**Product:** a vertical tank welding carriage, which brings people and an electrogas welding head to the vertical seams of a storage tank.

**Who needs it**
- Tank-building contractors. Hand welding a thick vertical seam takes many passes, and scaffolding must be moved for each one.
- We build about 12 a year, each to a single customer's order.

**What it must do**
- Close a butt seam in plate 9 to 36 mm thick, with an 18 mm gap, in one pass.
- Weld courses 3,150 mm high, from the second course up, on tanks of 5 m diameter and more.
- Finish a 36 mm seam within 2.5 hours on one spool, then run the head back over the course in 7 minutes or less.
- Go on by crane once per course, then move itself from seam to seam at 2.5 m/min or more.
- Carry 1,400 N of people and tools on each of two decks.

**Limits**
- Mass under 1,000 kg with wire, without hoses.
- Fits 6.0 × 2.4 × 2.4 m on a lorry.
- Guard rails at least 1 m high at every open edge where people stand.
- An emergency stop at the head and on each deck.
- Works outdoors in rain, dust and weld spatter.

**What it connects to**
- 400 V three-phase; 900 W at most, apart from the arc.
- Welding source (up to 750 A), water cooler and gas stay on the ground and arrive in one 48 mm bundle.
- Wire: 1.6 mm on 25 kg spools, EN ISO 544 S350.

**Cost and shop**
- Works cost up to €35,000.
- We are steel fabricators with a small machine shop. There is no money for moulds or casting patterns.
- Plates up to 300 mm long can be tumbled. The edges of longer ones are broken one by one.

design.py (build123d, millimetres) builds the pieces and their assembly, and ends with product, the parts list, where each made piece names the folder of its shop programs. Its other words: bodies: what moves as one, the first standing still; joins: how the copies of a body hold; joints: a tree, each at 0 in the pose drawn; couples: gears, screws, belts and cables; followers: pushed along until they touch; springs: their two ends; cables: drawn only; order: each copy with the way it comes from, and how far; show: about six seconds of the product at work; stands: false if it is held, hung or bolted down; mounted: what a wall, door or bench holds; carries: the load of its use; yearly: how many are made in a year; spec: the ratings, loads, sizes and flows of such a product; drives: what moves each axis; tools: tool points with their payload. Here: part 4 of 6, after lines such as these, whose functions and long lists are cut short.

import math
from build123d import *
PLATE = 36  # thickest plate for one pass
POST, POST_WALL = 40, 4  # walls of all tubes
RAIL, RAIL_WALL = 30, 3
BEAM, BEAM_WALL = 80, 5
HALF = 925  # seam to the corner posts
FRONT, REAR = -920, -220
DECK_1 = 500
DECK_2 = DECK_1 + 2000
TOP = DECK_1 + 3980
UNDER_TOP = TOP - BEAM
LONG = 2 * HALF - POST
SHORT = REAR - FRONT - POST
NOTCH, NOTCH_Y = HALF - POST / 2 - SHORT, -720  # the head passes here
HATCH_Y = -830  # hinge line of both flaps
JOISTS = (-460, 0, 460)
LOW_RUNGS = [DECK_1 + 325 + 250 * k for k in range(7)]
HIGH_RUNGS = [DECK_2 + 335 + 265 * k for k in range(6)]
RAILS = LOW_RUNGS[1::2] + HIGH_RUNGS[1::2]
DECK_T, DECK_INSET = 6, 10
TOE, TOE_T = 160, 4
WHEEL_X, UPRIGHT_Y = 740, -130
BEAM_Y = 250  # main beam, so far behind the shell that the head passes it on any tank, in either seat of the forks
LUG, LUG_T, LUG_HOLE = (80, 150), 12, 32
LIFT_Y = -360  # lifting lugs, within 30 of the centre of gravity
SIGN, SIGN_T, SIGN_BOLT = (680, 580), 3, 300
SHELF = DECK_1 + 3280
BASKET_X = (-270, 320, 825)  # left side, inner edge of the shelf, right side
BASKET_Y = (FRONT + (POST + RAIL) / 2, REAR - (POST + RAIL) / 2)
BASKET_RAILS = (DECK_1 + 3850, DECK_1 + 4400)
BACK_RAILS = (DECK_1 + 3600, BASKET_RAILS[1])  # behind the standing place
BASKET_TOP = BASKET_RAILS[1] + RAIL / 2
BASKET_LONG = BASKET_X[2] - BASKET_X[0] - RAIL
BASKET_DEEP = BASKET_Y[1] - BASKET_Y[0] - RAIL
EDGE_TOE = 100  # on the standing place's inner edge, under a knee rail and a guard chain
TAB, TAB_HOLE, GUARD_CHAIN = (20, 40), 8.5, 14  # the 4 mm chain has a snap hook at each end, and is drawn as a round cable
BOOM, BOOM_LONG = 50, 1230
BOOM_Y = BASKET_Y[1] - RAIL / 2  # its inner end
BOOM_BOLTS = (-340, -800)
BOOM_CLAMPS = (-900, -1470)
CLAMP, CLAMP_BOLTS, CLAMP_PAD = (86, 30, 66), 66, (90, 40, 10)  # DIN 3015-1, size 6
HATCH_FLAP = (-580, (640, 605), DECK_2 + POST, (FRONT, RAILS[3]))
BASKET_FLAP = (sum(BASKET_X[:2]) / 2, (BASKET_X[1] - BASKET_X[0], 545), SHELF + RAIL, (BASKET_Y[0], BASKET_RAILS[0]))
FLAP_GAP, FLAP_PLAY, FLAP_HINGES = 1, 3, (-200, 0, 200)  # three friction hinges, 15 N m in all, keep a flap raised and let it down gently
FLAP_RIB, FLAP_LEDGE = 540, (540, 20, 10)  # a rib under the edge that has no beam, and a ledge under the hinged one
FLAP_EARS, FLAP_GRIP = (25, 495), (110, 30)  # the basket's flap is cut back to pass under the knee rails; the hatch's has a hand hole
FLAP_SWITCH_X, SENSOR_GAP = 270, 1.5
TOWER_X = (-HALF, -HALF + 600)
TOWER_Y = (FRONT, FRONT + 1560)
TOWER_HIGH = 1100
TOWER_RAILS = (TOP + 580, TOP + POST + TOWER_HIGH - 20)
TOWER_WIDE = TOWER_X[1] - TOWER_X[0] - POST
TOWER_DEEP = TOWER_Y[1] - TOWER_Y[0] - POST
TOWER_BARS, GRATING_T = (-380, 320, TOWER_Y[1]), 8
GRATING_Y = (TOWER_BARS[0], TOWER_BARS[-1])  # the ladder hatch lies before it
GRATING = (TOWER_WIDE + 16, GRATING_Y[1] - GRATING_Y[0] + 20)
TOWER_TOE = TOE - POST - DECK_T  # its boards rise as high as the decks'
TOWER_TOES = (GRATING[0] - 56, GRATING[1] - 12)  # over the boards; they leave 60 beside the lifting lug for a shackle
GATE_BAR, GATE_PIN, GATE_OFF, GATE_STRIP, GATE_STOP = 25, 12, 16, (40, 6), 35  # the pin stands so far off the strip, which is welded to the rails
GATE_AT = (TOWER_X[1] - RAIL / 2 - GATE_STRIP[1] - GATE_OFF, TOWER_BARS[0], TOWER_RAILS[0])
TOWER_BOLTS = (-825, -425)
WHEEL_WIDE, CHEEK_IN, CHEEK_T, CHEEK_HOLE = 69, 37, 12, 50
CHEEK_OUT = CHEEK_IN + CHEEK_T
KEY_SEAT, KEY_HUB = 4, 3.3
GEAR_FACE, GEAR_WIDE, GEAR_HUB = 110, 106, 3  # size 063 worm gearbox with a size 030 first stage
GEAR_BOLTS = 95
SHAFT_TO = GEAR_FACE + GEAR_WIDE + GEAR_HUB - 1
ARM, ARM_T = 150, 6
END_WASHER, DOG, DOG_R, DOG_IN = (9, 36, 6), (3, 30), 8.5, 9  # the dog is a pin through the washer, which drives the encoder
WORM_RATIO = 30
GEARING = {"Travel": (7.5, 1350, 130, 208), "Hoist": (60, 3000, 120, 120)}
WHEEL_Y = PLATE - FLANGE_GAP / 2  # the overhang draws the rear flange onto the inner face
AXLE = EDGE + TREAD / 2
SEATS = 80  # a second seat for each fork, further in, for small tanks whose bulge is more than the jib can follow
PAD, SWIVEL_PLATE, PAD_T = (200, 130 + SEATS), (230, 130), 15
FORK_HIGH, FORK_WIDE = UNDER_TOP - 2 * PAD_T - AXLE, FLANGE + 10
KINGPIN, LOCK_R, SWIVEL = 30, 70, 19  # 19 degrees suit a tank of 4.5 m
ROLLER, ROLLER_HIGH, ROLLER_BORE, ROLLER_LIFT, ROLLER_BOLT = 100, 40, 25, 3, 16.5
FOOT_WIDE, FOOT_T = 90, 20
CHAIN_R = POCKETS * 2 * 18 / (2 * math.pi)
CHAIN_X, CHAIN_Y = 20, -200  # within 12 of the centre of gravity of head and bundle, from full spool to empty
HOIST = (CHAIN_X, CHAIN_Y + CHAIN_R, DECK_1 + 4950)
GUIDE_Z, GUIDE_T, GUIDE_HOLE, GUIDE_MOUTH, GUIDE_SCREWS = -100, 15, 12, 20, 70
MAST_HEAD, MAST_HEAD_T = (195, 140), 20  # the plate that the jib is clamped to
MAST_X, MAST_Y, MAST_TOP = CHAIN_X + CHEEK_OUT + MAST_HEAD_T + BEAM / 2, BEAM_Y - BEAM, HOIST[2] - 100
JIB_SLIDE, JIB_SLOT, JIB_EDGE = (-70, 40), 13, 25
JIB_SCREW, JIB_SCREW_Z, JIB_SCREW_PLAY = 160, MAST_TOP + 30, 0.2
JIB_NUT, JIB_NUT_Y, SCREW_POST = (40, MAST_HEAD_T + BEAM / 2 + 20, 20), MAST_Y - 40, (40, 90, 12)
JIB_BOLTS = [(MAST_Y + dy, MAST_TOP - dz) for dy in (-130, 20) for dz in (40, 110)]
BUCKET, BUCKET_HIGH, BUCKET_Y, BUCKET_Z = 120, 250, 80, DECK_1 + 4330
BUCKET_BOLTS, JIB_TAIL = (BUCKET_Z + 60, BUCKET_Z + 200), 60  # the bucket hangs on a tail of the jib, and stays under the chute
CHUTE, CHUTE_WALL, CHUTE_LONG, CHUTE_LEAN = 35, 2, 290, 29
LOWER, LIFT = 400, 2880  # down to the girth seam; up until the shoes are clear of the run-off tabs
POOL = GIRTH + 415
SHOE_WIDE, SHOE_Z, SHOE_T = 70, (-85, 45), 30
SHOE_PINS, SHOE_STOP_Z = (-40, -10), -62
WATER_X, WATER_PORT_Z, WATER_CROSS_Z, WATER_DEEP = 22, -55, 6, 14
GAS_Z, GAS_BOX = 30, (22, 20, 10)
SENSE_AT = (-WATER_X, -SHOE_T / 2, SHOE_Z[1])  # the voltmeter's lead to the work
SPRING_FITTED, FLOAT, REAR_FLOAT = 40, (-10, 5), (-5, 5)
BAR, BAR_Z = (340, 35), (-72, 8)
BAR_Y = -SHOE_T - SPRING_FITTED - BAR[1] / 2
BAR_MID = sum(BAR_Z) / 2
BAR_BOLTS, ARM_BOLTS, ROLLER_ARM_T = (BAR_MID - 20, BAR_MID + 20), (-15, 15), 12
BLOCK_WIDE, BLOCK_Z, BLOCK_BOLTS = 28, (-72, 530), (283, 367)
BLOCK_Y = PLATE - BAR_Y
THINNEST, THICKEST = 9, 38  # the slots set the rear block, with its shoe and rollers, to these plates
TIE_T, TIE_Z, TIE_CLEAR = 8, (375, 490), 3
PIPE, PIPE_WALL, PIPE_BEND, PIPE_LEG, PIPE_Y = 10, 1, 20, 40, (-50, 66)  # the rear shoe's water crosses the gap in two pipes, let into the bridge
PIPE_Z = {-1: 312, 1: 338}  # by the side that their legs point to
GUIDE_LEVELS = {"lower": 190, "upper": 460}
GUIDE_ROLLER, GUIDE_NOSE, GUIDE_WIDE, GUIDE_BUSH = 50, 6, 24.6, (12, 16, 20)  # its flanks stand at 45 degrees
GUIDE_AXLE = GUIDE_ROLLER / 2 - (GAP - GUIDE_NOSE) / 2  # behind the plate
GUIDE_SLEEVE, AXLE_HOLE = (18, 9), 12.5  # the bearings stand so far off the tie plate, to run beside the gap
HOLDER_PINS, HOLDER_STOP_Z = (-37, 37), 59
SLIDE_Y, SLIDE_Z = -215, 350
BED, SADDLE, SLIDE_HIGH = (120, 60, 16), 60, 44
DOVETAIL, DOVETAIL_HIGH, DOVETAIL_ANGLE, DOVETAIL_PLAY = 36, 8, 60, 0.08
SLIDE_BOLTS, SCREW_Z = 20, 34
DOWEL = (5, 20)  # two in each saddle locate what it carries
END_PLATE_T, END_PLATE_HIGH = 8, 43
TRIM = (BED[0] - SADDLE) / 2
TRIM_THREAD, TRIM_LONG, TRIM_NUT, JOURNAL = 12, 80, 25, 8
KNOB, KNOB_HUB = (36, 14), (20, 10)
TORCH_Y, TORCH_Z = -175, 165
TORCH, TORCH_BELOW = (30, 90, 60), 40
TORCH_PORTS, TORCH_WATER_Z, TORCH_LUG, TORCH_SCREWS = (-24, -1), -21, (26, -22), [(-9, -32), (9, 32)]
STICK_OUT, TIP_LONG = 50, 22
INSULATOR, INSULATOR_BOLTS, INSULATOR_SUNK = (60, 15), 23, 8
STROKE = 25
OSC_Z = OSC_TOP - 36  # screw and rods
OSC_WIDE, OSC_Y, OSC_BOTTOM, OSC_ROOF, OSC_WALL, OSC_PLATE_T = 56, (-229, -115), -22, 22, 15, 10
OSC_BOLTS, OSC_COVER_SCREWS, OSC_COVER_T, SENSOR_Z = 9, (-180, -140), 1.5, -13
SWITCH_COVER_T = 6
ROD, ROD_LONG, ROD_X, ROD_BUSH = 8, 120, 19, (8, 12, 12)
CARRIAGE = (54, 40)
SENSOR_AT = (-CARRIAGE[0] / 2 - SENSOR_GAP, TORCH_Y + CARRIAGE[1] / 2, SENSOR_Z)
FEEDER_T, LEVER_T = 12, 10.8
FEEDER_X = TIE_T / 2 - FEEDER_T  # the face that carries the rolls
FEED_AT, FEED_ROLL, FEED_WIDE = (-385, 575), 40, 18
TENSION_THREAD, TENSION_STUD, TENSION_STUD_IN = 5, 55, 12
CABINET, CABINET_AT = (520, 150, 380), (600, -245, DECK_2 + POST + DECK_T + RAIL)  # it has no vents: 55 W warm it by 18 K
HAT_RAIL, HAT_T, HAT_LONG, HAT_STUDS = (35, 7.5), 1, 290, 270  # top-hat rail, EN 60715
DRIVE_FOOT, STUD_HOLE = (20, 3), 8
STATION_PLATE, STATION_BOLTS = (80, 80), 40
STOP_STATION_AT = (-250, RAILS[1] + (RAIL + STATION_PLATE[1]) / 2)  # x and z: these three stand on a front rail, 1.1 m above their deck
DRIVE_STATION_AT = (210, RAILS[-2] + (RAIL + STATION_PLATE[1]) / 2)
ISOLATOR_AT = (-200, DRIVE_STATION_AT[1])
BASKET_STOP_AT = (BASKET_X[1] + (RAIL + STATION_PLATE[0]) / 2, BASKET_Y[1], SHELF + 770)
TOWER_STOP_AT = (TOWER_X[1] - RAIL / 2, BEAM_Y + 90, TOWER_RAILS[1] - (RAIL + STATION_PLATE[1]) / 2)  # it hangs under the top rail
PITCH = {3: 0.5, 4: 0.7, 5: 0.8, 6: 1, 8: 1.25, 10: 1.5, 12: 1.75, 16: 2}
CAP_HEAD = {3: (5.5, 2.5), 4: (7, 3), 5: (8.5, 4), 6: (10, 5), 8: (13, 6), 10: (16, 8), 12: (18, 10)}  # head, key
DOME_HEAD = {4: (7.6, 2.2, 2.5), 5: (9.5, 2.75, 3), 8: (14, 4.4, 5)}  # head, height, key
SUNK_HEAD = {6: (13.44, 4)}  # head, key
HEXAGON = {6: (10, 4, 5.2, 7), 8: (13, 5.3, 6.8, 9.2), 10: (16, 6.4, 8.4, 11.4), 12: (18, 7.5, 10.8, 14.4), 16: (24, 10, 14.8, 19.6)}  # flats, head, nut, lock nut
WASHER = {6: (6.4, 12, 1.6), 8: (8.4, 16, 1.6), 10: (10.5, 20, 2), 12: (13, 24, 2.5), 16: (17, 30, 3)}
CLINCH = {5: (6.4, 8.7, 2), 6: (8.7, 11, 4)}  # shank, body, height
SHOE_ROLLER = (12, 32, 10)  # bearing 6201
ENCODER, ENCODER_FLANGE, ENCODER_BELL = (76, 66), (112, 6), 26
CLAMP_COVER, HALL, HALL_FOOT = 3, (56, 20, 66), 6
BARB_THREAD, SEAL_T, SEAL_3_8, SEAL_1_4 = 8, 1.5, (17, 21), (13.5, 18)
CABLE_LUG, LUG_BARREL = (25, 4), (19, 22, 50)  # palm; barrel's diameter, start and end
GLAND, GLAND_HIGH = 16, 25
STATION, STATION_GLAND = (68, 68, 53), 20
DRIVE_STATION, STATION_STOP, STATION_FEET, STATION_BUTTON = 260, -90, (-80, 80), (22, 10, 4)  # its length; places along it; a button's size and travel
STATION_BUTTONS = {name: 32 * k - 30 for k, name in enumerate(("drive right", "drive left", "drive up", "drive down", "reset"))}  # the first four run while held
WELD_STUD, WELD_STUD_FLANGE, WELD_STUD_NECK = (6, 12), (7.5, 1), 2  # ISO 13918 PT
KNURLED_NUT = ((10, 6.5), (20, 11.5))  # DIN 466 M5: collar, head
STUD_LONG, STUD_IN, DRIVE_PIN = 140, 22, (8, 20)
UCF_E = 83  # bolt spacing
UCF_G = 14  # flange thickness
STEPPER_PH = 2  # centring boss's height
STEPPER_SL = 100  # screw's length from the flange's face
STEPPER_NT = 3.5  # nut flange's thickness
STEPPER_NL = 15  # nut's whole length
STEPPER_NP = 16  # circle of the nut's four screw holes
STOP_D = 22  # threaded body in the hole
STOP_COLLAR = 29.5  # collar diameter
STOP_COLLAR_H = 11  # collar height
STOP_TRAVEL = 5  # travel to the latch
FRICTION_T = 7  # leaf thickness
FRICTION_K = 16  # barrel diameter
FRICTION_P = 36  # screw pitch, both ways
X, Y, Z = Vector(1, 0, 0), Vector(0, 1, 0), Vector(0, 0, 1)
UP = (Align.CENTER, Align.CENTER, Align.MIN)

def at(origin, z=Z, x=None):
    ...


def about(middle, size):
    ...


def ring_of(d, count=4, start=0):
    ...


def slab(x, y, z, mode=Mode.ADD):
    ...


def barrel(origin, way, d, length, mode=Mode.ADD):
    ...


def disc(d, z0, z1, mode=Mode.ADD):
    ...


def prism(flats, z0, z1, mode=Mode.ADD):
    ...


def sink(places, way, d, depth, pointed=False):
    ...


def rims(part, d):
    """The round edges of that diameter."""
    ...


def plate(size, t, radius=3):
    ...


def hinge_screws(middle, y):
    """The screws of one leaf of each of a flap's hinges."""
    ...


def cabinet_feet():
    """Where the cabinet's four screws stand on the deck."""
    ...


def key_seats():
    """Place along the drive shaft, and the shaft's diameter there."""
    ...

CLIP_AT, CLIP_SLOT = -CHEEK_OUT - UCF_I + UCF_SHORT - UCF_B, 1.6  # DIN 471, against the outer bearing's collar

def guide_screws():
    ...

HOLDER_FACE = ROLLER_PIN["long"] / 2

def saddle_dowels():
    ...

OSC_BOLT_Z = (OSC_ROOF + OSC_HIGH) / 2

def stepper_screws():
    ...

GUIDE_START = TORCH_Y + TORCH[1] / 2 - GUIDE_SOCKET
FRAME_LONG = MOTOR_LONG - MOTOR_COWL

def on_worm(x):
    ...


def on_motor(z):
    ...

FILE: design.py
def make_top_hat_rail():
    (wide, high), crown = HAT_RAIL, HAT_RAIL[0] - 8
    with BuildPart() as part:
        slab(about(0, HAT_LONG), about(0, crown), (0, high))
        slab(about(0, HAT_LONG), about(0, wide), (high - HAT_T, high))
        slab(about(0, HAT_LONG), about(0, crown - 2 * HAT_T), (HAT_T, high), Mode.SUBTRACT)
        sink([(x, 0, 0) for x in about(0, HAT_STUDS)], Z, STUD_HOLE, HAT_T)
    return part.part


def make_drive_station():
    (_, high, deep), (d, rise, travel) = STATION, STATION_BUTTON
    with BuildPart() as part:
        add(plate((DRIVE_STATION, high), deep, 6))
        barrel((STATION_STOP, 0, deep), Z, STOP_COLLAR, STOP_COLLAR_H)
        sink([(STATION_STOP, 0, deep + STOP_COLLAR_H)], -Z, 0.82 * STOP_D + 0.3, STOP_TRAVEL + 1)
        for x in STATION_BUTTONS.values():
            barrel((x, 0, deep), Z, d + 6, rise)
            sink([(x, 0, deep + rise)], -Z, d + 0.2, rise / 2 + travel)
        slab(about(0, DRIVE_STATION - 6), about(0, high - 6), (10, deep - 4), Mode.SUBTRACT)
        slab((DRIVE_STATION / 2 - 9, DRIVE_STATION / 2), about(0, 24), (8, 34))
        sink([(DRIVE_STATION / 2, 0, STATION_GLAND)], -X, GLAND, 9)
        sink([(*p, 0) for p in drive_station_screws()], Z, 5, 8)
    return part.part


def drive_station_screws():
    return [(x, 0) for foot in STATION_FEET for x in about(foot, STATION_BOLTS)]


def make_drive_button():
    d, rise, _ = STATION_BUTTON
    with BuildPart() as part:
        disc(d, rise / 2, rise)
        fillet(part.edges().group_by(Axis.Z)[-1], 1)
    return part.part


def make_station_box():
    with BuildPart() as part:
        add(plate(STATION[:2], STATION[2], 6))
        disc(STOP_COLLAR, STATION[2], STATION[2] + STOP_COLLAR_H)
        disc(0.82 * STOP_D + 0.3, STATION[2] + STOP_COLLAR_H - STOP_TRAVEL - 1, STATION[2] + STOP_COLLAR_H, Mode.SUBTRACT)
        slab(about(0, STATION[0] - 6), about(0, STATION[1] - 6), (10, STATION[2] - 4), Mode.SUBTRACT)
        slab(about(0, 24), (STATION[1] / 2 - 9, STATION[1] / 2), (8, 34))
        sink([(0, STATION[1] / 2, STATION_GLAND)], -Y, GLAND, 9)
        sink([(x, 0, 0) for x in about(0, STATION_BOLTS)], Z, 5, 8)
    return part.part


def tube_plug(side, wall):
    inside = side - 2 * wall + 0.08
    with BuildPart() as part:
        add(plate((side, side), 4, 1.5 * wall))
        with BuildSketch():
            RectangleRounded(inside, inside, wall / 2)
            Rectangle(inside - 5, inside - 5, mode=Mode.SUBTRACT)
        extrude(amount=-14)
    return part.part


# ======== Standard parts

def shank(d, length):
    with BuildPart() as part:
        disc(d, -length, 0)
        chamfer(part.edges().group_by(Axis.Z)[0], min(0.6, d / 8))
    return part.part


def cap_screw(d, length):
    head, key = CAP_HEAD[d]
    with BuildPart() as part:
        disc(head, 0, d)
        chamfer(part.edges().group_by(Axis.Z)[-1], d / 12)
        add(shank(d, length))
        prism(key, 0.45 * d, d, Mode.SUBTRACT)
    return part.part


def hex_bolt(d, length):
    with BuildPart() as part:
        prism(HEXAGON[d][0], 0, HEXAGON[d][1])
        add(shank(d, length))
    return part.part


def button_screw(d, length):
    head, high, key = DOME_HEAD[d]
    with BuildPart() as part:
        disc(head, 0, high)
        fillet(part.edges().group_by(Axis.Z)[-1], 0.85 * high)
        add(shank(d, length))
        prism(key, 0.4 * high, high, Mode.SUBTRACT)
    return part.part


def sunk_screw(d, length):
    head, key = SUNK_HEAD[d]
    with BuildPart() as part:
        add(shank(d, length))
        with Locations(at((0, 0, 0), -Z)):
            Cone(head / 2, d / 2, (head - d) / 2, align=UP)
        prism(key, -0.4 * d, 0, Mode.SUBTRACT)
    return part.part


def set_screw(d, length):
    with BuildPart() as part:
        add(shank(d, length))
        prism(d / 2, -0.6 * d, 0, Mode.SUBTRACT)
    return part.part


def shoulder_screw(d, long, thread, reach, neck, head, key):
    with BuildPart() as part:
        disc(head[0], long, long + head[1])
        disc(d - 0.04, 0, long)
        disc(neck[0], -neck[1], 0)
        disc(thread, -reach, -neck[1])
        prism(key, long + 0.4 * head[1], long + head[1], Mode.SUBTRACT)
    return part.part


def nut(d, flats, high):
    with BuildPart() as part:
        prism(flats, 0, high)
        disc(d, 0, high, Mode.SUBTRACT)
    return part.part


def lock_nut(d):
    flats, _, high, whole = HEXAGON[d]
    with BuildPart() as part:
        prism(flats, 0, high)
        disc(flats - 1, high, whole)
        disc(d, 0, whole, Mode.SUBTRACT)
    return part.part


def clinch_nut(d):
    neck, body, high = CLINCH[d]
    with BuildPart() as part:
        disc(neck, -0.9, 0)
        disc(body, 0, high)
        disc(d, -0.9, high, Mode.SUBTRACT)
    return part.part


def make_knurled_nut():
    with BuildPart() as part:
        disc(KNURLED_NUT[0][0], 0, KNURLED_NUT[0][1])
        disc(KNURLED_NUT[1][0], KNURLED_NUT[0][1], KNURLED_NUT[1][1])
        disc(TENSION_THREAD, 0, KNURLED_NUT[1][1], Mode.SUBTRACT)
    return part.part


def make_weld_stud():
    d, length = WELD_STUD
    with BuildPart() as part:
        disc(WELD_STUD_FLANGE[0], 0, WELD_STUD_FLANGE[1])
        disc(d - 0.66 * PITCH[d], 0, WELD_STUD_NECK)
        disc(d, WELD_STUD_NECK, length)
        chamfer(part.edges().group_by(Axis.Z)[-1], 0.6)
    return part.part


def collar(bore, outside, high, foot=0):
    with BuildPart() as part:
        disc(outside, foot, foot + high)
        disc(bore, foot, foot + high, Mode.SUBTRACT)
    return part.part


def race(bore, outside):
    return bore + 0.32 * (outside - bore)


def inner_ring(bore, outside, wide):
    return collar(bore, race(bore, outside), wide)


def outer_ring(bore, outside, wide):
    return collar(race(bore, outside) + 0.1, outside, wide)


def dowel(d, length):
    with BuildPart() as part:
        disc(d, 0, length)
        chamfer(rims(part, d), d / 10)
    return part.part


def make_drive_pin():
    """The edges of its three grooves bite into the hub."""
    d, length = DRIVE_PIN
    with BuildPart() as part:
        add(dowel(d, length))
        with PolarLocations(d / 2, 3):
            Box(0.8, 0.5, length / 2, align=UP, mode=Mode.SUBTRACT)
    return part.part


def parallel_key(length, wide, high):
    with BuildPart() as part:
        with BuildSketch():
            SlotOverall(length, wide)
        extrude(amount=high)
    return part.part


# ======== Where each copy stands, and the order in which it goes on

PLACES, BODIES, JOINS, ORDER = {}, {"tank": []}, [], []
JOINTS, COUPLES, DRIVES, SPRINGS, FOLLOWERS = [], [], [], [], []
ORIGIN = Location()


def xyz(v):
    return [round(c, 4) + 0.0 for c in Vector(v)]


def spots(points, z=Z, x=None):
    return [at(p, z, x) for p in points]


def lying(starts, way):
    """Tubes that run along way, with their section upright."""
    return spots(starts, way, X if way == Z else Z.cross(way))


class Bench:
    """A group that is built aside. Places and ways are given in its frame; a way is where a piece comes from."""

    def __init__(self, name, body, frame=ORIGIN):
        self.name, self.body, self.frame, self.steps, self.members = name, body, frame, [], {}

    def point(self, p):
        return xyz((self.frame * Pos(Vector(p))).position)

    def way(self, v):
        return xyz(Vector(self.point(v)) - self.frame.position)

    def copy(self, name, place, body=None):
        PLACES.setdefault(name, []).append(self.frame * place)
        label = f"{name}-{len(PLACES[name])}"
        BODIES.setdefault(body or self.body, []).append(label)
        return label

    def step(self, labels, way, travel):
        self.steps.append({"put": labels, "from": self.way(way), "travel": travel} if self.steps else {"put": labels})
        return list(labels)

    def put(self, name, places=(ORIGIN,), way=Z, travel=150, body=None, **joins):
        labels = self.step([self.copy(name, place, body) for place in places], way, travel)
        JOINS.extend([label, other, kind] for kind, others in joins.items() for other in others for label in labels)
        return labels

    def unit(self, parts, place=ORIGIN, way=Z, travel=150):
        """The parts of one bought unit, each with its body."""
        return self.step([self.copy(name, place, body) for name, body in parts.items()], way, travel)

    def fasten(self, name, seats, way, washer=0, body=None, past=()):
        """Screws, nuts or fittings that bear at seats and face along way, on washers if a size is given. past: their moves where room is short."""
        if washer:
            self.fasten(f"Washer M{washer}", seats, way, 0, body, past)
            seats = [Vector(p) + way * WASHER[washer][2] for p in seats]
        labels = self.put(name, spots(seats, way), way, 160, body)
        if past:
            self.via(way * 30, *past)
        return labels

    def weld(self, name, size, places, way=Z, travel=150):
        """Tubes or plates of that size, each welded to the earlier ones that it butts on."""
        labels = self.put(name, places, way, travel)
        for label, place in zip(labels, places):
            corners = [(place * Pos(k * size[0] / 2, k * size[1] / 2, max(k, 0) * size[2])).position for k in (-1, 1)]
            box = [sorted(pair) for pair in zip(*corners)]
            for other, theirs in self.members.items():
                laps = sorted(min(a[1], b[1]) - max(a[0], b[0]) for a, b in zip(box, theirs))
                if abs(laps[0]) < 0.01 and laps[1] > 12:
                    JOINS.append([label, other, "weld"])
            self.members[label] = box
        return labels

    def take(self, group, way=Z, travel=200):
        ORDER.append({"group": group.name, "steps": group.steps})
        self.step(["@" + group.name], way, travel)

    def via(self, *moves):
        """The last step goes round a corner: its moves, from its place outward."""
        self.steps[-1] = {"put": self.steps[-1]["put"], "path": [self.way(move) for move in moves]}

    def swing(self, point, axis, angle):
        """The last step leaves its place by turning first."""
        self.steps[-1]["turn"] = {"at": self.point(point), "axis": self.way(axis), "angle": angle}

    def wind(self, name, place, **joins):
        labels = self.put(name, [place], **joins)
        self.steps[-1] = {"put": labels, "in_place": "wound"}

    def joint(self, name, kind, point, axis, on=None, **more):
        """A joint, and the body of the same name that it moves."""
        JOINTS.append({"name": name, "type": kind, "on": on or self.body, "moves": name, "at": self.point(point), "axis": self.way(axis), **more})

    def spring(self, name, start, way, bodies, fitted=SPRING_FITTED):
        label, = self.put(name, [at(start, way)], way, 100, bodies[1])
        SPRINGS.append({"copy": label, "from": [bodies[0], self.point(start)], "to": [bodies[1], self.point(Vector(start) + way * fitted)]})


SIDES = (-1, 1)
CLEAR_OF_SHELL = {"hoist": -LIFT}  # the chain wheel pays out 1 mm a degree
STOP_FRAME, DRIVE_FRAME, ISOLATOR_FRAME = (at((x, FRONT + RAIL / 2, z), Y, -X) for x, z in (STOP_STATION_AT, DRIVE_STATION_AT, ISOLATOR_AT))
BASKET_STOP_FRAME = at(BASKET_STOP_AT, -Y, -X)
TOWER_STOP_FRAME = at(TOWER_STOP_AT, -X, Y)
SWITCH_TAB = Vector(FLAP_SWITCH_X, BASKET_Y[0], BASKET_RAILS[0] - RAIL / 2)


def lay_ledge(bench, flap, deck_label):
    middle, _, seat, _ = flap
    bench.put("Flap ledge", [Pos(middle, HATCH_Y, seat - FLAP_LEDGE[2])], -Z, weld=deck_label)


def lay_cage():
    cage = Bench("cage", "cage")
    near, inner, low, mid, high = FRONT + POST / 2, POST / 2 - HALF, DECK_1 + POST / 2, DECK_2 + POST / 2, TOP - BEAM / 2
    long, short, wings = (POST, POST, LONG), (POST, POST, SHORT), (inner, NOTCH)
    sides, wheels = about(0, 2 * HALF), about(0, 2 * WHEEL_X)
    beams = cage.weld("Long beam", long, lying([(inner, y, low) for y in (FRONT, REAR)], X))
    cage.weld("Front post", (POST, POST, TOP - DECK_1), lying([(x, FRONT, DECK_1) for x in sides], Z), -Y)
    cage.weld("Rear post", (POST, POST, UNDER_TOP - DECK_1), lying([(x, REAR, DECK_1) for x in sides], Z), Y)
    joists = cage.weld("Short beam", short, lying([(x, near, low) for x in sides + JOISTS], Y), -Z)
    cage.put("Bottom deck", [Pos(0, 0, DECK_1 + POST)], Z, TOP - DECK_1, weld=beams + joists)
    feet = cage.put("Roller foot", [Pos(x, 0, DECK_1 - FOOT_T) for x in wheels], -Z, weld=beams[1:])
    uprights = cage.weld("Rear post", (POST, POST, UNDER_TOP - DECK_1), lying([(x, UPRIGHT_Y, DECK_1) for x in wheels], Z), Y, 250)
    JOINS.extend([*pair, "weld"] for pair in zip(feet, uprights))

    under = cage.weld("Long beam", long, lying([(inner, FRONT, mid)], X), -Y)
    under += cage.weld("Short beam", short, lying([(x, REAR, mid) for x in wings], X), Z, 2000)[1:]
    under += cage.weld("Short beam", short, lying([(x, near, mid) for x in sides + about(0, 2 * NOTCH + POST)], Y), Z, 2000)
    under += cage.weld("Notch beam", (POST, POST, 2 * NOTCH), lying([(-NOTCH, NOTCH_Y - POST / 2, mid)], X), Y, 900)
    cage.weld("Upright stay", (POST, POST, UPRIGHT_Y - REAR - POST), lying([(x, REAR + POST / 2, mid) for x in wheels], Y), Z, 2000)
    floor = cage.put("Middle deck", [Pos(0, 0, DECK_2 + POST)], Z, 2000, weld=under)
    lay_ledge(cage, HATCH_FLAP, floor)
    cage.put("Rail sleeve", [Pos(*p, CABINET_AT[2] - RAIL) for p in cabinet_feet()], weld=floor)

    reach = BEAM_Y - BEAM / 2
    beam = cage.weld("Top front beam", long, lying([(inner, FRONT, TOP - POST / 2)], X))
    cage.put("Post sleeve", [Pos(x, FRONT, TOP - POST) for x in TOWER_BOLTS], weld=beam)
    cage.weld("Top side beam", (POST, BEAM, reach - near), lying([(x, near, high) for x in sides], Y))
    cage.weld("Top rear beam", (POST, BEAM, SHORT), lying([(x, REAR, high) for x in wings], X))
    cage.weld("Outrigger", (BEAM, BEAM, reach - REAR - POST / 2), lying([(x, REAR + POST / 2, high) for x in wheels], Y))
    beam = cage.weld("Main beam", (BEAM, BEAM, 2 * HALF + POST), lying([(-HALF - POST / 2, BEAM_Y, high)], X))
    cage.put("Beam sleeve", [Pos(x, BEAM_Y, UNDER_TOP) for x in TOWER_X], weld=beam)
    mast = cage.weld("Mast", (BEAM, BEAM, MAST_TOP - UNDER_TOP), lying([(MAST_X, MAST_Y, UNDER_TOP)], Z))
    cage.put("Mast head", [at((MAST_X - BEAM / 2 - MAST_HEAD_T, MAST_Y + BEAM / 2, MAST_TOP), X, Y)], -X, weld=mast)
    cage.put("Screw post", [at((MAST_X, MAST_Y + BEAM / 2, JIB_SCREW_Z), Y, -X)], Y, weld=mast)
    cap = (BEAM - BEAM_WALL, BEAM - BEAM_WALL, TOE_T)
    cage.weld("Beam cap", cap, [at((MAST_X, MAST_Y, MAST_TOP), Z, X)])
    cage.weld("Swivel pad", (*PAD, PAD_T), spots([(x, WHEEL_Y + SEATS / 2, UNDER_TOP - PAD_T) for x in wheels], Z, X), Y, 400)

    rails = cage.weld("Long rail", (RAIL, RAIL, LONG), lying([(inner, FRONT, z) for z in RAILS[:-2]], X), -Y)
    cage.put("Station plate", [STOP_FRAME * Pos(0, 0, -TOE_T)], -Y, weld=rails[1:2])
    rails = cage.weld("Sign rail", (RAIL, RAIL, LONG), lying([(inner, FRONT, z) for z in RAILS[-2:]], X), -Y)
    cage.put("Station plate", [DRIVE_FRAME * Pos(x, 0, -TOE_T) for x in STATION_FEET] + [ISOLATOR_FRAME * Pos(0, 0, -TOE_T)], -Y, weld=rails[:1])
    for z, label in zip(RAILS[-2:], rails):
        cage.put("Rail sleeve", spots([(x, FRONT - RAIL / 2, z) for x in (-SIGN_BOLT, SIGN_BOLT)], Y), -Y, weld=[label])
    for side, heights in ((-1, LOW_RUNGS + HIGH_RUNGS), (1, RAILS)):
        face, out = side * (HALF + POST / 2), side * X
        cage.weld("Rung", (RAIL, RAIL, SHORT), lying([(side * HALF, near, z) for z in heights], Y), out)
        cage.weld("Side toe board", (SHORT + 2 * POST - 12, TOE, TOE_T), spots([(face, (FRONT + REAR) / 2, z + TOE / 2) for z in (DECK_1, DECK_2)], out, Y), out)
        cage.weld("Beam cap", cap, [at((face, BEAM_Y, high), out, Y)], out)
        beam = f"Top side beam-{1 + (side > 0)}"
        cage.put("Lug", [at((face, LIFT_Y, UNDER_TOP + 25), out, side * Y)], out, weld=[beam])
    board = (2 * HALF + POST - 12, TOE, TOE_T)
    cage.weld("Long toe board", board, [at((0, FRONT - POST / 2, z + TOE / 2), -Y, X) for z in (DECK_1, DECK_2)], -Y)
    rear = cage.weld("Long toe board", board, [at((0, REAR + POST / 2, DECK_1 + TOE / 2), Y, X)], X, 2 * HALF + 2 * POST)
    cage.put("Lug", [at((side * (HALF - 35), REAR + POST / 2 + TOE_T, DECK_1 + TOE - LUG[0] / 2), Y, side * Z) for side in SIDES], Y, 300, weld=rear)  # for tag lines

    posts, hanger, basket = lay_basket()
    cage.take(basket, Z, 1700)
    JOINS.extend([a, b, "weld"] for a, b in zip(posts + hanger, ["Top front beam-1"] * 2 + ["Top rear beam-1"] + ["Top rear beam-2"] * 2))
    cage.put("Clamp pad", [SHELF_CLAMP * Pos(0, 0, -CLAMP_PAD[2])], Y, 500, weld=hanger)
    cage.put("Station plate", [BASKET_STOP_FRAME * Pos(0, 0, -TOE_T)], Y, 300, weld=hanger)
    cage.put("Post plug", [Pos(HALF, FRONT, TOP)], press=["Front post-2"])
    for x, y, z, tube_name in [(BASKET_X[0], BASKET_Y[0], BASKET_TOP, posts[0]), (BASKET_X[0], BASKET_Y[1], BASKET_TOP, posts[2]), (BASKET_X[1], BASKET_Y[1], BASKET_TOP, hanger[0])]:
        cage.put("Rail plug", [Pos(x, y, z)], Z, 1000, press=[tube_name])
    return cage


SHELF_CLAMP = at((BASKET_X[1], BASKET_Y[1] + RAIL / 2 + CLAMP_PAD[2], SHELF + 170), Y, X)


def lay_basket():
    basket = Bench("basket", "cage")
    (left, inner, right), (front, rear), low = BASKET_X, BASKET_Y, SHELF + RAIL / 2
    side, start = (RAIL, RAIL, BASKET_DEEP), front + RAIL / 2
    posts = basket.weld("Basket post", (RAIL, RAIL, BASKET_TOP - SHELF), lying([(x, y, SHELF) for y in BASKET_Y for x in (left, right)], Z))
    hanger = basket.weld("Shelf hanger", (RAIL, RAIL, BASKET_TOP - SHELF), lying([(inner, rear, SHELF)], Z), Y)
    under = basket.weld("Basket long rail", (RAIL, RAIL, BASKET_LONG), lying([(left + RAIL / 2, front, low)], X), -Z)
    under += basket.weld("Basket side rail", side, lying([(x, start, low) for x in BASKET_X], Y), -Z)
    under += basket.weld("Shelf rear bar", (RAIL, RAIL, right - inner - RAIL), lying([(inner + RAIL / 2, rear, low)], X), -Z)
    floor = basket.put("Shelf", [Pos(0, 0, SHELF + RAIL)], Z, 1200, weld=under)
    lay_ledge(basket, BASKET_FLAP, floor)
    basket.put("Edge toe board", [at((inner + FLAP_PLAY + 2, sum(BASKET_Y) / 2, SHELF + RAIL + DECK_T + EDGE_TOE / 2), X, Y)], weld=floor)
    knee, top = basket.weld("Basket long rail", (RAIL, RAIL, BASKET_LONG), lying([(left + RAIL / 2, front, z) for z in BASKET_RAILS], X), -Y)
    basket.put("Rail tab", [at(SWITCH_TAB, Y, X)], -Y, weld=[knee])
    basket.put("Rail tab", [at((inner, start, BASKET_RAILS[1]), X, -Z)], Y, weld=[top])
    basket.put("Rail tab", [at((inner, rear - RAIL / 2, BASKET_RAILS[1]), X, Z)], -Y, weld=hanger)
    basket.weld("Shelf rear bar", (RAIL, RAIL, right - inner - RAIL), lying([(inner + RAIL / 2, rear, z) for z in BACK_RAILS], X), Y)
    basket.weld("Basket side rail", side, lying([(left, start, z) for z in BASKET_RAILS], Y), -X)
    basket.weld("Basket side rail", side, lying([(x, start, BASKET_RAILS[0]) for x in (inner, right)], Y), X)
    label = basket.weld("Boom rail", side, lying([(right, start, BASKET_RAILS[1])], Y), X)
    basket.put("Rail sleeve", [Pos(right, y, BASKET_TOP - RAIL) for y in BOOM_BOLTS], weld=label)
    return posts, hanger, basket


def lay_tower():
    tower = Bench("tower", "cage")
    inner, sill, across = TOWER_X[0] + POST / 2, TOP + POST / 2, (POST, POST, TOWER_WIDE)
    sills = tower.weld("Tower sill", (POST, POST, TOWER_DEEP + 2 * POST), lying([(x, FRONT - POST / 2, sill) for x in TOWER_X], Y))
    for x, label in zip(TOWER_X, sills):
        tower.put("Post sleeve", [Pos(x, BEAM_Y, TOP)], weld=[label])
    bar = tower.weld("Tower front bar", across, lying([(inner, FRONT, sill)], X))
    tower.put("Post sleeve", [Pos(x, FRONT, TOP) for x in TOWER_BOLTS], weld=bar)
    tower.weld("Tower cross bar", across, lying([(inner, y, sill) for y in TOWER_BARS], X))
    grating = tower.weld("Grating", (*GRATING, GRATING_T), [Pos(sum(TOWER_X) / 2, sum(GRATING_Y) / 2, TOP + POST)])
    middle, (wide, deep) = Vector(sum(TOWER_X) / 2, sum(GRATING_Y) / 2, TOP + POST + GRATING_T + TOWER_TOE / 2), TOWER_TOES
    tower.put("Tower side board", [at(middle + side * X * (wide / 2 - TOE_T), side * X, side * Y) for side in SIDES], weld=grating)
    tower.put("Tower end board", [at(middle + side * Y * (deep / 2 - TOE_T), side * Y, -side * X) for side in SIDES], weld=grating)
    corners = [Vector(x, y, TOP + POST) for x in TOWER_X for y in TOWER_Y]
    posts = tower.weld("Tower post", (POST, POST, TOWER_HIGH), lying(corners, Z))
    rails = tower.weld("Tower rail", (RAIL, RAIL, TOWER_DEEP), lying([(x, FRONT + POST / 2, z) for x in TOWER_X for z in TOWER_RAILS], Y), X, 700)
    tower.weld("Short rail", (RAIL, RAIL, TOWER_WIDE), lying([(inner, y, z) for y in TOWER_Y for z in TOWER_RAILS], X), -Y, 1700)
    tower.put("Station plate", [TOWER_STOP_FRAME * Pos(0, 0, -TOE_T)], -X, weld=rails[3:])
    stop_y = GATE_AT[1] - GATE_BAR / 2 - 0.5 - GATE_STRIP[1]
    tower.put("Gate stop", [at((TOWER_X[0] + (RAIL + GATE_STOP) / 2, stop_y, sum(TOWER_RAILS) / 2), Y, -X)], Z, 700, weld=rails[:2])
    strip, _ = tower.unit({"Gate strip": None, "Ladder gate": "tower gate"}, Pos(*GATE_AT), Z, 700)
    JOINS.extend([strip, label, "weld"] for label in rails[2:])
    tower.joint("tower gate", "hinge", GATE_AT, -Z, range=[0, 90], holds_by="hand")
    for corner, label in zip(corners, posts):
        tower.put("Post plug", [Pos(corner + Z * TOWER_HIGH)], press=[label])
    return tower


def through_bolts(bench, name, d, heads, way, grip, washer=True, past=(), over=()):
    """past and over: the further moves of the nuts and of the bolts where room is short."""
    bench.fasten(name, heads, way, d * washer, past=over)
    bench.fasten(f"Lock nut M{d}", [Vector(p) - way * grip for p in heads], -way, d, past=past)


def flap_lean(flap):
    """A flap's hinge pin, and the angle at which the raised flap lies on its rail's top corner."""
    middle, _, seat, (y, z) = flap
    pin, corner = Vector(middle, HATCH_Y, seat + DECK_T + FRICTION_K / 2), 1.5 * RAIL_WALL
    reach = Vector(middle, y + RAIL / 2 - corner, z + RAIL / 2 - corner) - pin
    return pin, math.floor(1000 * (Y.get_angle(reach) + math.degrees(math.asin((FRICTION_K / 2 - corner) / reach.length)))) / 1000


def lay_flap(machine, name, flap, rib):
    """Both frames have the flap's top at z = 0, and the hinge line along x."""
    (pin, lean), body, down = flap_lean(flap), name.lower(), Pos(0, 0, -FRICTION_K / 2)
    fixed, raised = Bench(body + " seat", "cage", Pos(pin) * down), Bench(body + " leaves", body, Pos(pin) * Rot(lean, 0, 0) * down)
    fixed.steps = raised.steps = machine.steps
    for x in FLAP_HINGES:
        leaves = fixed.step([bench.copy(leaf, at((x, 0, 0), Z, Y)) for bench, leaf in ((fixed, "Fixed leaf"), (raised, "Moving leaf"))], Z, 100)

    def screw_on(bench, y, *past):
        bench.fasten("Sunk screw M6x25", [(*p, FRICTION_T) for p in hinge_screws(0, y)], Z, past=past)
        bench.fasten("Lock nut M6", [(*p, -DECK_T) for p in hinge_screws(0, y)], -Z, 6)

    screw_on(fixed, -FRICTION_P / 2, Z * 170, -Y * 300)
    sheet = Bench(body, body, raised.frame * Pos(0, 0, -DECK_T))
    sheet.put("Flap rib", [rib], -Z, weld=sheet.put(name))
    machine.take(sheet)
    machine.via(Y * 15, Z * 200, -Y * 50, X * 2 * HALF + X * POST)
    machine.swing(pin, X, -lean)
    screw_on(raised, FRICTION_P / 2, Y * 200, Z * 300)
    machine.joint(body, "hinge", pin, X, range=[-lean, 0], holds_by=leaves)


def flap_switch_face():
    pin, lean = flap_lean(BASKET_FLAP)
    z, turn = SWITCH_TAB.Z - TAB[1] + TAB[0] / 2, math.radians(lean)
    return Vector(SWITCH_TAB.X, pin.Y + (FRICTION_K / 2 + (z - pin.Z) * math.cos(turn)) / math.sin(turn) - SENSOR_GAP, z)


def lay_flaps(machine):
    face = flap_switch_face()
    machine.fasten("Flap switch", [face], -Y)
    for side in SIDES:
        machine.fasten("Switch nut", [(face.X, SWITCH_TAB.Y + side * TOE_T / 2, face.Z)], side * Y)
    lay_flap(machine, "Hatch flap", HATCH_FLAP, at((RAIL - HATCH_FLAP[1][0] / 2, (HATCH_FLAP[1][1] - FLAP_RIB) / 2 - 5, -RAIL / 2), Y, X))
    lay_flap(machine, "Basket flap", BASKET_FLAP, at((-FLAP_RIB / 2, FLAP_EARS[1] - RAIL / 2, -RAIL / 2), X, Y))


def lay_clamp(bench, place):
    way = Vector(Plane(place).z_dir)
    bench.put("Clamp half", [place], way)
    bench.put("Clamp half", [place * at((0, 0, CLAMP[2]), -Z, X)], way)
    bench.put("Clamp cover", [place * Pos(0, 0, CLAMP[2])], way)
    bench.fasten("Screw M6x80", [(place * Pos(x, 0, CLAMP[2] + CLAMP_COVER)).position for x in about(0, CLAMP_BOLTS)], way)


BOOM_TOP = BASKET_TOP + BOOM


def lay_boom():
    boom = Bench("boom", "cage")
    x, z = BASKET_X[2], BASKET_TOP + BOOM / 2
    label = boom.weld("Boom", (BOOM, BOOM, BOOM_LONG), lying([(x, BOOM_Y - BOOM_LONG, z)], Y))
    boom.put("Boom sleeve", [Pos(x, y, BASKET_TOP) for y in BOOM_BOLTS], weld=label)
    boom.weld("Clamp pad", CLAMP_PAD, [Pos(x, y, BOOM_TOP) for y in BOOM_CLAMPS])
    for y, way in ((BOOM_Y, Y), (BOOM_Y - BOOM_LONG, -Y)):
        boom.put("Boom plug", [at((x, y, z), way, X)], way, press=label)
    for y in BOOM_CLAMPS:
        lay_clamp(boom, Pos(x, y, BOOM_TOP + CLAMP_PAD[2]))
    return boom


def lay_drive(bench, name, kind, arm_turn, **limits):
    """Shaft, bearings and gear motor, for a wheel that lies between its cheeks on the bench."""
    key = lambda z, d: at((0, d / 2 - KEY_SEAT, z), Y, Z)
    shaft = Bench(name + " shaft", name, bench.frame)
    steel = shaft.put("Drive shaft")
    if kind == "Hoist":
        shaft.put("Dog", [Pos(DOG_R, 0, SHAFT_TO - DOG_IN)], press=steel)
    shaft.put("Key", [key(*key_seats()[0])], Y)
    bench.take(shaft, Z, 220)
    for side in SIDES:
        out = side * Z
        bench.put("Shaft sleeve", [at(out * WHEEL_WIDE / 2, out)], out, 220, name)
        bench.unit({"Bearing housing": None, "Bearing insert": None, "Bearing collar": name}, at(out * CHEEK_OUT, out, X), out, 220)
        bench.fasten("Bolt M10x25", [(x, y, side * (CHEEK_OUT + UCF_G)) for x in about(0, UCF_E) for y in about(0, UCF_E)], out)
    bench.put("Circlip", [at((0, 0, CLIP_AT), -Z, X)], -Z, body=name, snap=steel)
    bench.put("Key", [key(*key_seats()[1])], Y, 400, name)

    motor, face = Bench(name + " drive", bench.body, bench.frame), Pos(0, 0, GEAR_FACE)
    parts = {"gearbox": None, "worm wheel": name, "worm shaft": name + " worm", "motor": None, "brake": None, "rotor": name + " rotor"}
    _, worm_wheel, worm, stator, _, rotor = motor.unit({f"{kind} {part}": body for part, body in parts.items()}, face)
    motor.put("Torque arm", [Pos(0, 0, GEAR_FACE - ARM_T) * Rot(0, 0, arm_turn)], -Z)
    motor.fasten("Screw M8x16", [(*p, GEAR_FACE - ARM_T) for p in ring_of(GEAR_BOLTS)], -Z)
    anchor = ARM * math.cos(math.radians(arm_turn))
    bench.take(motor, Z, 180)
    bench.put("Drive spacer", [Pos(0, anchor, CHEEK_OUT)])
    bench.via(X * 45, Z * 400)
    bench.fasten("Bolt M12x80", [(0, anchor, GEAR_FACE)], Z, 12)
    end = GEAR_FACE + GEAR_WIDE + GEAR_HUB
    bench.put("End washer", [Pos(0, 0, end)], body=name)
    bench.put("Screw M8x20", [Pos(0, 0, end + END_WASHER[2])], body=name)

    first, rpm, rated, peak = GEARING[kind]
    bench.joint(name, "hinge", (0, 0, 0), Z, **limits)
    bench.joint(name + " worm", "hinge", Vector(on_worm(0)) + Z * GEAR_FACE, X)
    bench.joint(name + " rotor", "hinge", on_motor(GEAR_FACE + FRAME_LONG / 2), Z)
    COUPLES.append({"follows": name + " worm", "drive": name, "ratio": WORM_RATIO, "between": [worm, worm_wheel], "unit": True})
    COUPLES.append({"follows": name + " rotor", "drive": name + " worm", "ratio": first, "between": [rotor, worm], "unit": True})
    DRIVES.append({"joint": name, "by": [stator, rotor], "rated": rated, "peak": peak, "speed": 6 * rpm / (WORM_RATIO * first), "brake": True})


def axle(x):
    return at((x, WHEEL_Y, AXLE), Y, -X)


def lay_wheel_unit(machine, name, x, pad):
    fork = Bench(name + " fork", name + " swivel", axle(x))
    top = fork.put("Swivel plate", [at((0, FORK_HIGH, 0), Y, X)])
    fork.put("Kingpin", [at((0, FORK_HIGH, 0), Y)], -Y, weld=top)
    cheeks = fork.put("Front cheek", [Pos(0, 0, -CHEEK_OUT)], -Y, weld=top)
    cheeks += fork.put("Catch cheek", [Pos(0, 0, CHEEK_IN)], -Y, weld=top)
    for side in SIDES:
        fork.put("Wheel guard", [at(side * X * FORK_WIDE / 2, side * X, -side * Z)], side * X, weld=cheeks)
    fork.put("Travel wheel", way=-Y, travel=400, body=name + " wheel")
    lay_drive(fork, name + " wheel", "Travel", 0)
    machine.take(fork, -Z, 300)
    bolts = machine.fasten("Bolt M12x35", [(x + dx, WHEEL_Y, UNDER_TOP) for dx in (-LOCK_R, LOCK_R)], Z, 12, fork.body)
    # Set to the tank's radius before the cage is craned on; only 0 suits the flat piece of shell
    machine.joint(fork.body, "hinge", (x, WHEEL_Y, UNDER_TOP - PAD_T), Z, range=[-SWIVEL, SWIVEL], holds_by=[bolts[0], pad])

    foot = Vector(x, -ROLLER / 2, DECK_1)
    machine.put("Roller sleeve", [Pos(foot)])
    machine.put("Lower roller", [Pos(foot + Z * ROLLER_LIFT)], body=name + " roller")
    machine.fasten("Bolt M16x65", [foot + Z * (ROLLER_LIFT + ROLLER_HIGH + 0.5)], Z, 16)
    machine.joint(name + " roller", "hinge", foot + Z * ROLLER_HIGH / 2, Z)


HOIST_FRAME = at(HOIST, X, Y)
CHUTE_WAY = Vector(0, math.sin(math.radians(CHUTE_LEAN)), -math.cos(math.radians(CHUTE_LEAN)))
CHUTE_AT = Vector(HOIST) + (0, CHAIN_R, GUIDE_Z)


def lay_hoist(machine):
    hoist = Bench("hoist housing", "jib", HOIST_FRAME)
    jib = hoist.put("Jib", [Pos(0, 0, CHEEK_IN)])
    nut_label, = hoist.put("Jib nut", [HOIST_FRAME.inverse() * at((MAST_X, JIB_NUT_Y, JIB_SCREW_Z), Y, Z)], weld=jib)
    hood = hoist.put("Hoist hood", way=-Z, weld=jib)
    hoist.put("Hoist cheek", [Pos(0, 0, -CHEEK_OUT)], -Z, weld=hood)
    guide = Bench("chain guide", "jib")
    block = guide.put("Chain guide", [at(Vector(HOIST) + Z * GUIDE_Z, Z, Y)])
    guide.put("Chain chute", [at(CHUTE_AT, CHUTE_WAY, X.cross(CHUTE_WAY))], -Z, weld=block)
    guide.put("Chain stripper", [HOIST_FRAME], weld=block)
    drum, = hoist.put("Chain wheel", way=-Y, travel=400, body="hoist")
    hoist.take(guide, -Y, 400)
    for side in SIDES:
        hoist.fasten("Screw M8x25", [(*p, side * CHEEK_OUT) for p in guide_screws()], side * Z)
    lay_drive(hoist, "hoist", "Hoist", 180, range=[-LIFT, LOWER])
    far = GEAR_FACE + GEAR_WIDE
    hoist.unit({"Limit encoder": None, "Encoder spindle": "hoist"}, Pos(0, 0, far), Z, 400)
    hoist.fasten("Screw M8x16", [(*p, far + ENCODER_FLANGE[1]) for p in ring_of(GEAR_BOLTS)], Z)

    post_face = Vector(MAST_X, MAST_Y + BEAM / 2, JIB_SCREW_Z)
    screw, = machine.fasten(f"Bolt M12x{JIB_SCREW}", [post_face + Y * SCREW_POST[2]], Y, 12, "jib screw")
    machine.fasten("Lock nut M12", [post_face - Y * JIB_SCREW_PLAY], -Y, 12, "jib screw")
    machine.take(hoist)
    machine.via(-Y * (JIB_SCREW - 50), Z * 1000)
    bolts = machine.fasten("Bolt M12x30", [(CHAIN_X + CHEEK_IN, y, z) for y, z in JIB_BOLTS], -X, 12)
    machine.joint("jib", "slide", (CHAIN_X + CHEEK_OUT, *JIB_BOLTS[0]), Y, range=list(JIB_SLIDE), holds_by=bolts[:1] + jib, after=CLEAR_OF_SHELL)
    machine.joint("jib screw", "hinge", post_face + Y * SCREW_POST[2] / 2, Y, range=[-360 * way / PITCH[12] for way in JIB_SLIDE[::-1]], after=CLEAR_OF_SHELL)
    COUPLES.append({"follows": "jib", "drive": "jib screw", "ratio": -PITCH[12] / 360, "between": [nut_label, screw]})

    bucket = Bench("bucket", "jib")
    foot = Vector(CHAIN_X + CHEEK_IN - BUCKET / 2, BUCKET_Y, BUCKET_Z)
    wall = bucket.put("Chain bucket", [Pos(foot)])
    bucket.put("Bucket floor", [Pos(foot - Z * RAIL_WALL)], -Z, weld=wall)
    machine.take(bucket, -X)
    machine.fasten("Screw M8x16", [(CHAIN_X + CHEEK_IN - RAIL_WALL, BUCKET_Y, z) for z in BUCKET_BOLTS], -X, body="jib")
    JOINTS.append({"name": "climb", "type": "cord", "on": "jib", "moves": "head", "at": [CHAIN_X, CHAIN_Y, HOIST[2] + GUIDE_Z], "axis": [0, 0, -1], "range": [-LIFT, LOWER]})
    COUPLES.append({"follows": "climb", "drive": "hoist", "ratio": round(math.radians(CHAIN_R), 4), "drum": drum})


HEAD = Pos(0, 0, POOL)
CROSS_SLIDE, DEPTH_SLIDE = at((0, SLIDE_Y, SLIDE_Z), -Z, -X), at((0, SLIDE_Y, SLIDE_Z - SLIDE_HIGH), -Z, -Y)

def lay_slide(stack, place, name, on, **more):
    """Saddle, screw and end plates on a bed that is there. The cross slide's far plate is held by the main plate's screws."""
    slide = Bench(name, on, HEAD * place)
    slide.steps, end, knob = stack.steps, BED[0] / 2, name + " knob"
    saddle, = slide.put("Saddle", way=X, body=name)
    slide.put("Dowel", [Pos(p - Z * DOWEL[1] / 2) for p in saddle_dowels()], body=name, press=[saddle])
    turn = at((end, 0, SCREW_Z), X, Y)
    screw, = slide.put("Trim screw", [turn], X, body=knob)
    for side in SIDES:
        slide.put("End plate", [Pos(side * end + min(side, 0) * END_PLATE_T, 0, 0)], side * X)
        if side > 0 or on != "head":
            slide.fasten("Screw M6x20", [(side * (end + END_PLATE_T), y, BED[2] / 2) for y in (-SLIDE_BOLTS, SLIDE_BOLTS)], side * X)
    turns = 360 * TRIM / PITCH[TRIM_THREAD]
    slide.joint(name, "slide", (0, 0, BED[2] + DOVETAIL_HIGH / 2), X, range=[-TRIM, TRIM], **more)
    slide.joint(knob, "hinge", (end + END_PLATE_T / 2, 0, SCREW_Z), X, range=[-turns, turns], **more)
    COUPLES.append({"follows": name, "drive": knob, "ratio": -PITCH[TRIM_THREAD] / 360, "between": [saddle, screw]})
    return slide


def lay_knob(slide):
    foot, knob = BED[0] / 2 + END_PLATE_T + 0.1, slide.name + " knob"
    slide.put("Trim knob", [at((foot, 0, SCREW_Z), X, Y)], X, body=knob)
    slide.fasten("Set screw M5x8", [(foot + KNOB_HUB[1] / 2, JOURNAL / 2 - 1 + 8, SCREW_Z)], Y, body=knob)


def lay_barb(bench, size, seats, way, kind="Hose"):
    bench.fasten(f"Sealing ring {size}", seats, way)
    bench.fasten(f"{kind} barb {size}", [Vector(p) + way * SEAL_T for p in seats], way)


def lay_torch():
    torch = Bench("torch", "oscillator", HEAD * Pos(0, TORCH_Y, TORCH_Z))
    rear, top = -TORCH[1] / 2, TORCH[2] - TORCH_BELOW
    block = torch.put("Torch block")
    guide = torch.put("Wire guide", [Pos(0, GUIDE_START - TORCH_Y, 0)], Y, braze=block)
    blade = torch.put("Guide blade", [Pos(0, GUIDE_START - TORCH_Y, 0)], -Z, braze=block + guide)
    torch.wind("Torch wrap", Pos(0, GUIDE_START - TORCH_Y, 0), glue=blade)
    torch.fasten("Contact tip", [(0, PLATE / 2 - TORCH_Y, STICK_OUT + TIP_LONG - TORCH_Z)], -Z)
    torch.fasten("Water plug", [(0, rear, TORCH_WATER_Z)], -Y)
    torch.fasten("Conduit nipple", [(0, rear, 0)], -Y)
    lay_barb(torch, "G1/4", [(0, y, -TORCH_BELOW) for y in TORCH_PORTS], -Z)
    torch.put("Insulator", [Pos(0, 0, top)])
    torch.fasten("Screw M5x25", [(*p, top + INSULATOR[1] - INSULATOR_SUNK) for p in TORCH_SCREWS], Z)
    return torch


STEPPER_Y = OSC_Y[0] - OSC_PLATE_T


def lay_slides_and_torch():
    stack = Bench("slides", "head", HEAD)
    stack.put("Slide bed", [CROSS_SLIDE])
    lay_knob(lay_slide(stack, CROSS_SLIDE, "cross trim", "head", after=CLEAR_OF_SHELL))
    stack.put("Slide bed", [DEPTH_SLIDE], -Z, body="cross trim")
    stack.fasten("Screw M6x25", [(DEPTH_SLIDE * Pos(x, 0, BED[2])).position for x in (-SLIDE_BOLTS, SLIDE_BOLTS)], -Z, body="cross trim")
    depth = lay_slide(stack, DEPTH_SLIDE, "depth trim", "cross trim")

    osc = Bench("oscillator", "depth trim", HEAD * Pos(0, 0, OSC_Z))
    osc.steps, face = stack.steps, TORCH_Y - CARRIAGE[1] / 2
    body = osc.put("Oscillator body", way=-Z)
    osc.fasten("Screw M6x16", [(x, SLIDE_Y, OSC_ROOF + 7) for x in (-SLIDE_BOLTS, SLIDE_BOLTS)], -Z)
    carriage = Bench("carriage", "oscillator", osc.frame)
    block = carriage.put("Carriage", [Pos(0, TORCH_Y, 0)])
    for side in SIDES:
        carriage.put("Rod bush", spots([(x, TORCH_Y + side * CARRIAGE[1] / 2, 0) for x in (-ROD_X, ROD_X)], -side * Y), side * Y, press=block)
    flange = (STEPPER_SL + STEPPER_PH + STEPPER_NL) / 2 - 1.5 - STEPPER_NT
    screw_nut, = carriage.put("Lead screw nut", [at((0, face + flange, 0), -Y, X)], -Y)
    carriage.fasten("Screw M3x10", [(0, face - STEPPER_NT, z) for z in about(0, STEPPER_NP)], -Y)
    osc.take(carriage, -Z)
    osc.put("Guide rod", spots([(x, OSC_Y[1], 0) for x in (-ROD_X, ROD_X)], -Y), Y, press=body)
    motor = Bench("stepper", "depth trim", osc.frame)
    motor.put("Motor plate", [Pos(0, OSC_Y[0], 0)])
    caps, _, screw = motor.unit({"Stepper caps": None, "Stepper stator": None, "Stepper screw": "oscillator screw"}, at((0, STEPPER_Y, 0), Y, Z), -Y)
    motor.fasten("Screw M3x14", [(x, OSC_Y[0], z) for x, z in stepper_screws()], Y)
    osc.take(motor, -Y)
    osc.fasten("Screw M5x20", [(x, STEPPER_Y, OSC_BOLT_Z) for x in (-OSC_BOLTS, OSC_BOLTS)], -Y)
    lay_knob(depth)
    for side, name, t, screw_name in ((-1, "Switch cover", SWITCH_COVER_T, "Screw M4x12"), (1, "Oscillator cover", OSC_COVER_T, "Button screw M4x8")):
        osc.put(name, [Pos(side * OSC_WIDE / 2 + min(side, 0) * t, 0, 0)], side * X)
        osc.fasten(screw_name, [(side * (OSC_WIDE / 2 + t), y, OSC_BOLT_Z) for y in OSC_COVER_SCREWS], side * X)
    osc.fasten("Home switch", [SENSOR_AT], -X)
    osc.fasten("Switch nut", [(-OSC_WIDE / 2 - SWITCH_COVER_T, *SENSOR_AT[1:])], -X)
    osc.joint("oscillator", "slide", (0, TORCH_Y, 0), Y, range=[-STROKE, STROKE])
    osc.joint("oscillator screw", "hinge", (0, STEPPER_Y, 0), Y)
    COUPLES.append({"follows": "oscillator screw", "drive": "oscillator", "ratio": -180, "between": [screw, screw_nut]})
    DRIVES.append({"joint": "oscillator", "by": [caps, screw], "rated": 100, "peak": 120, "speed": 16})

    torch = lay_torch()
    stack.take(torch, -Z)
    lugs = Bench("lugs", "oscillator", torch.frame)
    lugs.steps, palm = stack.steps, TORCH[0] / 2 + CABLE_LUG[1]
    lugs.fasten("Screw M5x16", [(x, 0, TORCH[2] - TORCH_BELOW + INSULATOR_SUNK) for x in (-INSULATOR_BOLTS, INSULATOR_BOLTS)], -Z)
    for side in SIDES:
        lugs.put("Cable lug", [at((side * TORCH[0] / 2, *TORCH_LUG), side * X, -Y)], side * X)
    lugs.fasten("Bolt M12x55", [(palm, *TORCH_LUG)], X, 12)
    lugs.fasten("Nut M12", [(-palm, *TORCH_LUG)], -X, 12)
    return stack


def lay_float(bench, group, spring, pins, stop, travel):
    """A shoe or a roller's holder on its pins and springs, before a bar that is on the bench. The group's frame has the plate's face at y = 0."""
    bar, back = Bench(group.name + " bar", bench.body, group.frame), -SHOE_T
    bar.steps = bench.steps
    for z in pins:
        bar.spring(spring, (0, back - SPRING_FITTED, z), Y, (bench.body, group.body))
    bar.take(group, Y)
    bar.fasten("Shoe pin", [(0, back, z) for z in pins], -Y, body=group.body)
    bar.fasten(f"Bolt M8x{BAR[1] + SPRING_FITTED + travel[0]}", [(0, BAR_Y - BAR[1] / 2, stop)], -Y)
    bar.joint(group.body, "slide", (0, BAR_Y, pins[0]), Y, range=list(travel), after=CLEAR_OF_SHELL)


def lay_shoe(bench, name, frame, spring, travel):
    block, back = Bench(name.lower(), name.lower(), frame), -SHOE_T
    block.put(name)
    block.fasten("Water plug", [(x, back + WATER_DEEP, SHOE_Z[0]) for x in (-WATER_X, WATER_X)], -Z)
    block.fasten("Water plug", [(SHOE_WIDE / 2, back + WATER_DEEP, WATER_CROSS_Z)], X)
    lay_barb(block, "G3/8", [(x, back, WATER_PORT_Z) for x in (-WATER_X, WATER_X)], -Y)
    if name == "Front shoe":
        lay_barb(block, "G1/4", [(0, back, GAS_Z)], -Y, "Gas")
        block.fasten("Screw M5x10", [SENSE_AT], Z)
    lay_float(bench, block, spring, SHOE_PINS, SHOE_STOP_Z, travel)


def lay_guide_roller(bench, level, frame):
    holder, name = Bench(level + " holder", level + " holder", frame), level + " guide roller"
    holder.put("Roller holder")
    roller = Bench(name, name, frame * at((0, -GUIDE_AXLE, 0), -X))
    roller.put("Roller bush", [Pos(0, 0, -GUIDE_WIDE / 2)], -Z, press=roller.put("Guide roller"))
    holder.take(roller, -X)
    holder.fasten("Roller pin", [(HOLDER_FACE, -GUIDE_AXLE, 0)], -X)
    holder.joint(name, "hinge", (0, -GUIDE_AXLE, 0), X)
    lay_float(bench, holder, "Shoe spring", HOLDER_PINS, HOLDER_STOP_Z, REAR_FLOAT)


def lay_bearing(bench, size, name, foot, way):
    """A ball bearing whose outer ring is a roller."""
    bench.unit({f"Inner ring {size}": None, f"Outer ring {size}": name}, at(foot, way), way)
    bench.joint(name, "hinge", Vector(foot) + way * 3, way)


def lay_shoe_bar():
    bar = Bench("shoe bar", "head", HEAD)
    bar.put("Shoe bar", [Pos(0, BAR_Y, 0)])
    for side, name in zip(SIDES, ("left", "right")):
        out, face = side * X, side * (BAR[0] / 2 + ROLLER_ARM_T)
        bar.put("Roller arm", [at((side * BAR[0] / 2, BAR_Y, BAR_MID), out, Y)], out)
        bar.fasten("Screw M8x25", [(face, BAR_Y, BAR_MID + dz) for dz in ARM_BOLTS], out)
        seat = Vector(face, -SHOE_ROLLER[1] / 2, BAR_MID)
        bar.fasten("Shim 12", [seat], out)
        lay_bearing(bar, 6201, name + " shoe roller", seat + out, out)
        bar.fasten("Screw M12x25", [seat + out * (1 + SHOE_ROLLER[2])], out)
    lay_shoe(bar, "Front shoe", HEAD, "Shoe spring", FLOAT)
    return bar


def lay_tie():
    tie, inside = Bench("tie", "head", HEAD), HEAD * Pos(0, PLATE, 0) * Rot(0, 0, 180)
    label = tie.put("Tie plate")
    for side, z in PIPE_Z.items():
        pipe = tie.put("Water pipe", [at((0, sum(PIPE_Y) / 2, z), Z, side * X)], side * X, weld=label)
        tie.put("Hose tail", spots([(side * PIPE_LEG, y, z) for y in PIPE_Y], side * X), side * X, weld=pipe)
    for level, z in GUIDE_LEVELS.items():
        axle, reach = Vector(0, -SHOE_ROLLER[1] / 2, z), TIE_T / 2 + GUIDE_SLEEVE[1]
        for side, hand in zip(SIDES, ("left", "right")):
            out = side * X
            tie.fasten("Guide sleeve", [axle + out * TIE_T / 2], out)
            lay_bearing(tie, 6201, f"{level} {hand} bearing", axle + out * reach, out)
        reach += SHOE_ROLLER[2]
        tie.fasten("Screw M12x65", [axle + X * reach], X)
        tie.fasten("Shim 12", [axle - X * reach], -X)
        tie.fasten("Lock nut M12", [axle - X * (reach + 1)], -X)
    block = Bench("rear block", "rear block", HEAD)
    held = block.put("Rear block", [Pos(0, BLOCK_Y, 0) * Rot(0, 0, 180)])
    lay_shoe(block, "Rear shoe", inside, "Heavy spring", REAR_FLOAT)
    for level, z in GUIDE_LEVELS.items():
        lay_guide_roller(block, level, inside * Pos(0, 0, z))
    tie.take(block, X)
    tie.fasten("Screw M10x35", [(-TIE_T / 2, BLOCK_Y, z) for z in BLOCK_BOLTS], -X, 10, block.body)
    tie.fasten("Lock nut M10", [(BLOCK_WIDE / 2, BLOCK_Y, z) for z in BLOCK_BOLTS], X, 10, block.body)
    tie.joint(block.body, "slide", (0, BLOCK_Y, BLOCK_BOLTS[0]), Y, range=[THINNEST - PLATE, THICKEST - PLATE], holds_by=held + label, after=CLEAR_OF_SHELL)
    return tie


FEED_FRAME = at((FEEDER_X + FEEDER_T, *FEED_AT), -X, Y)
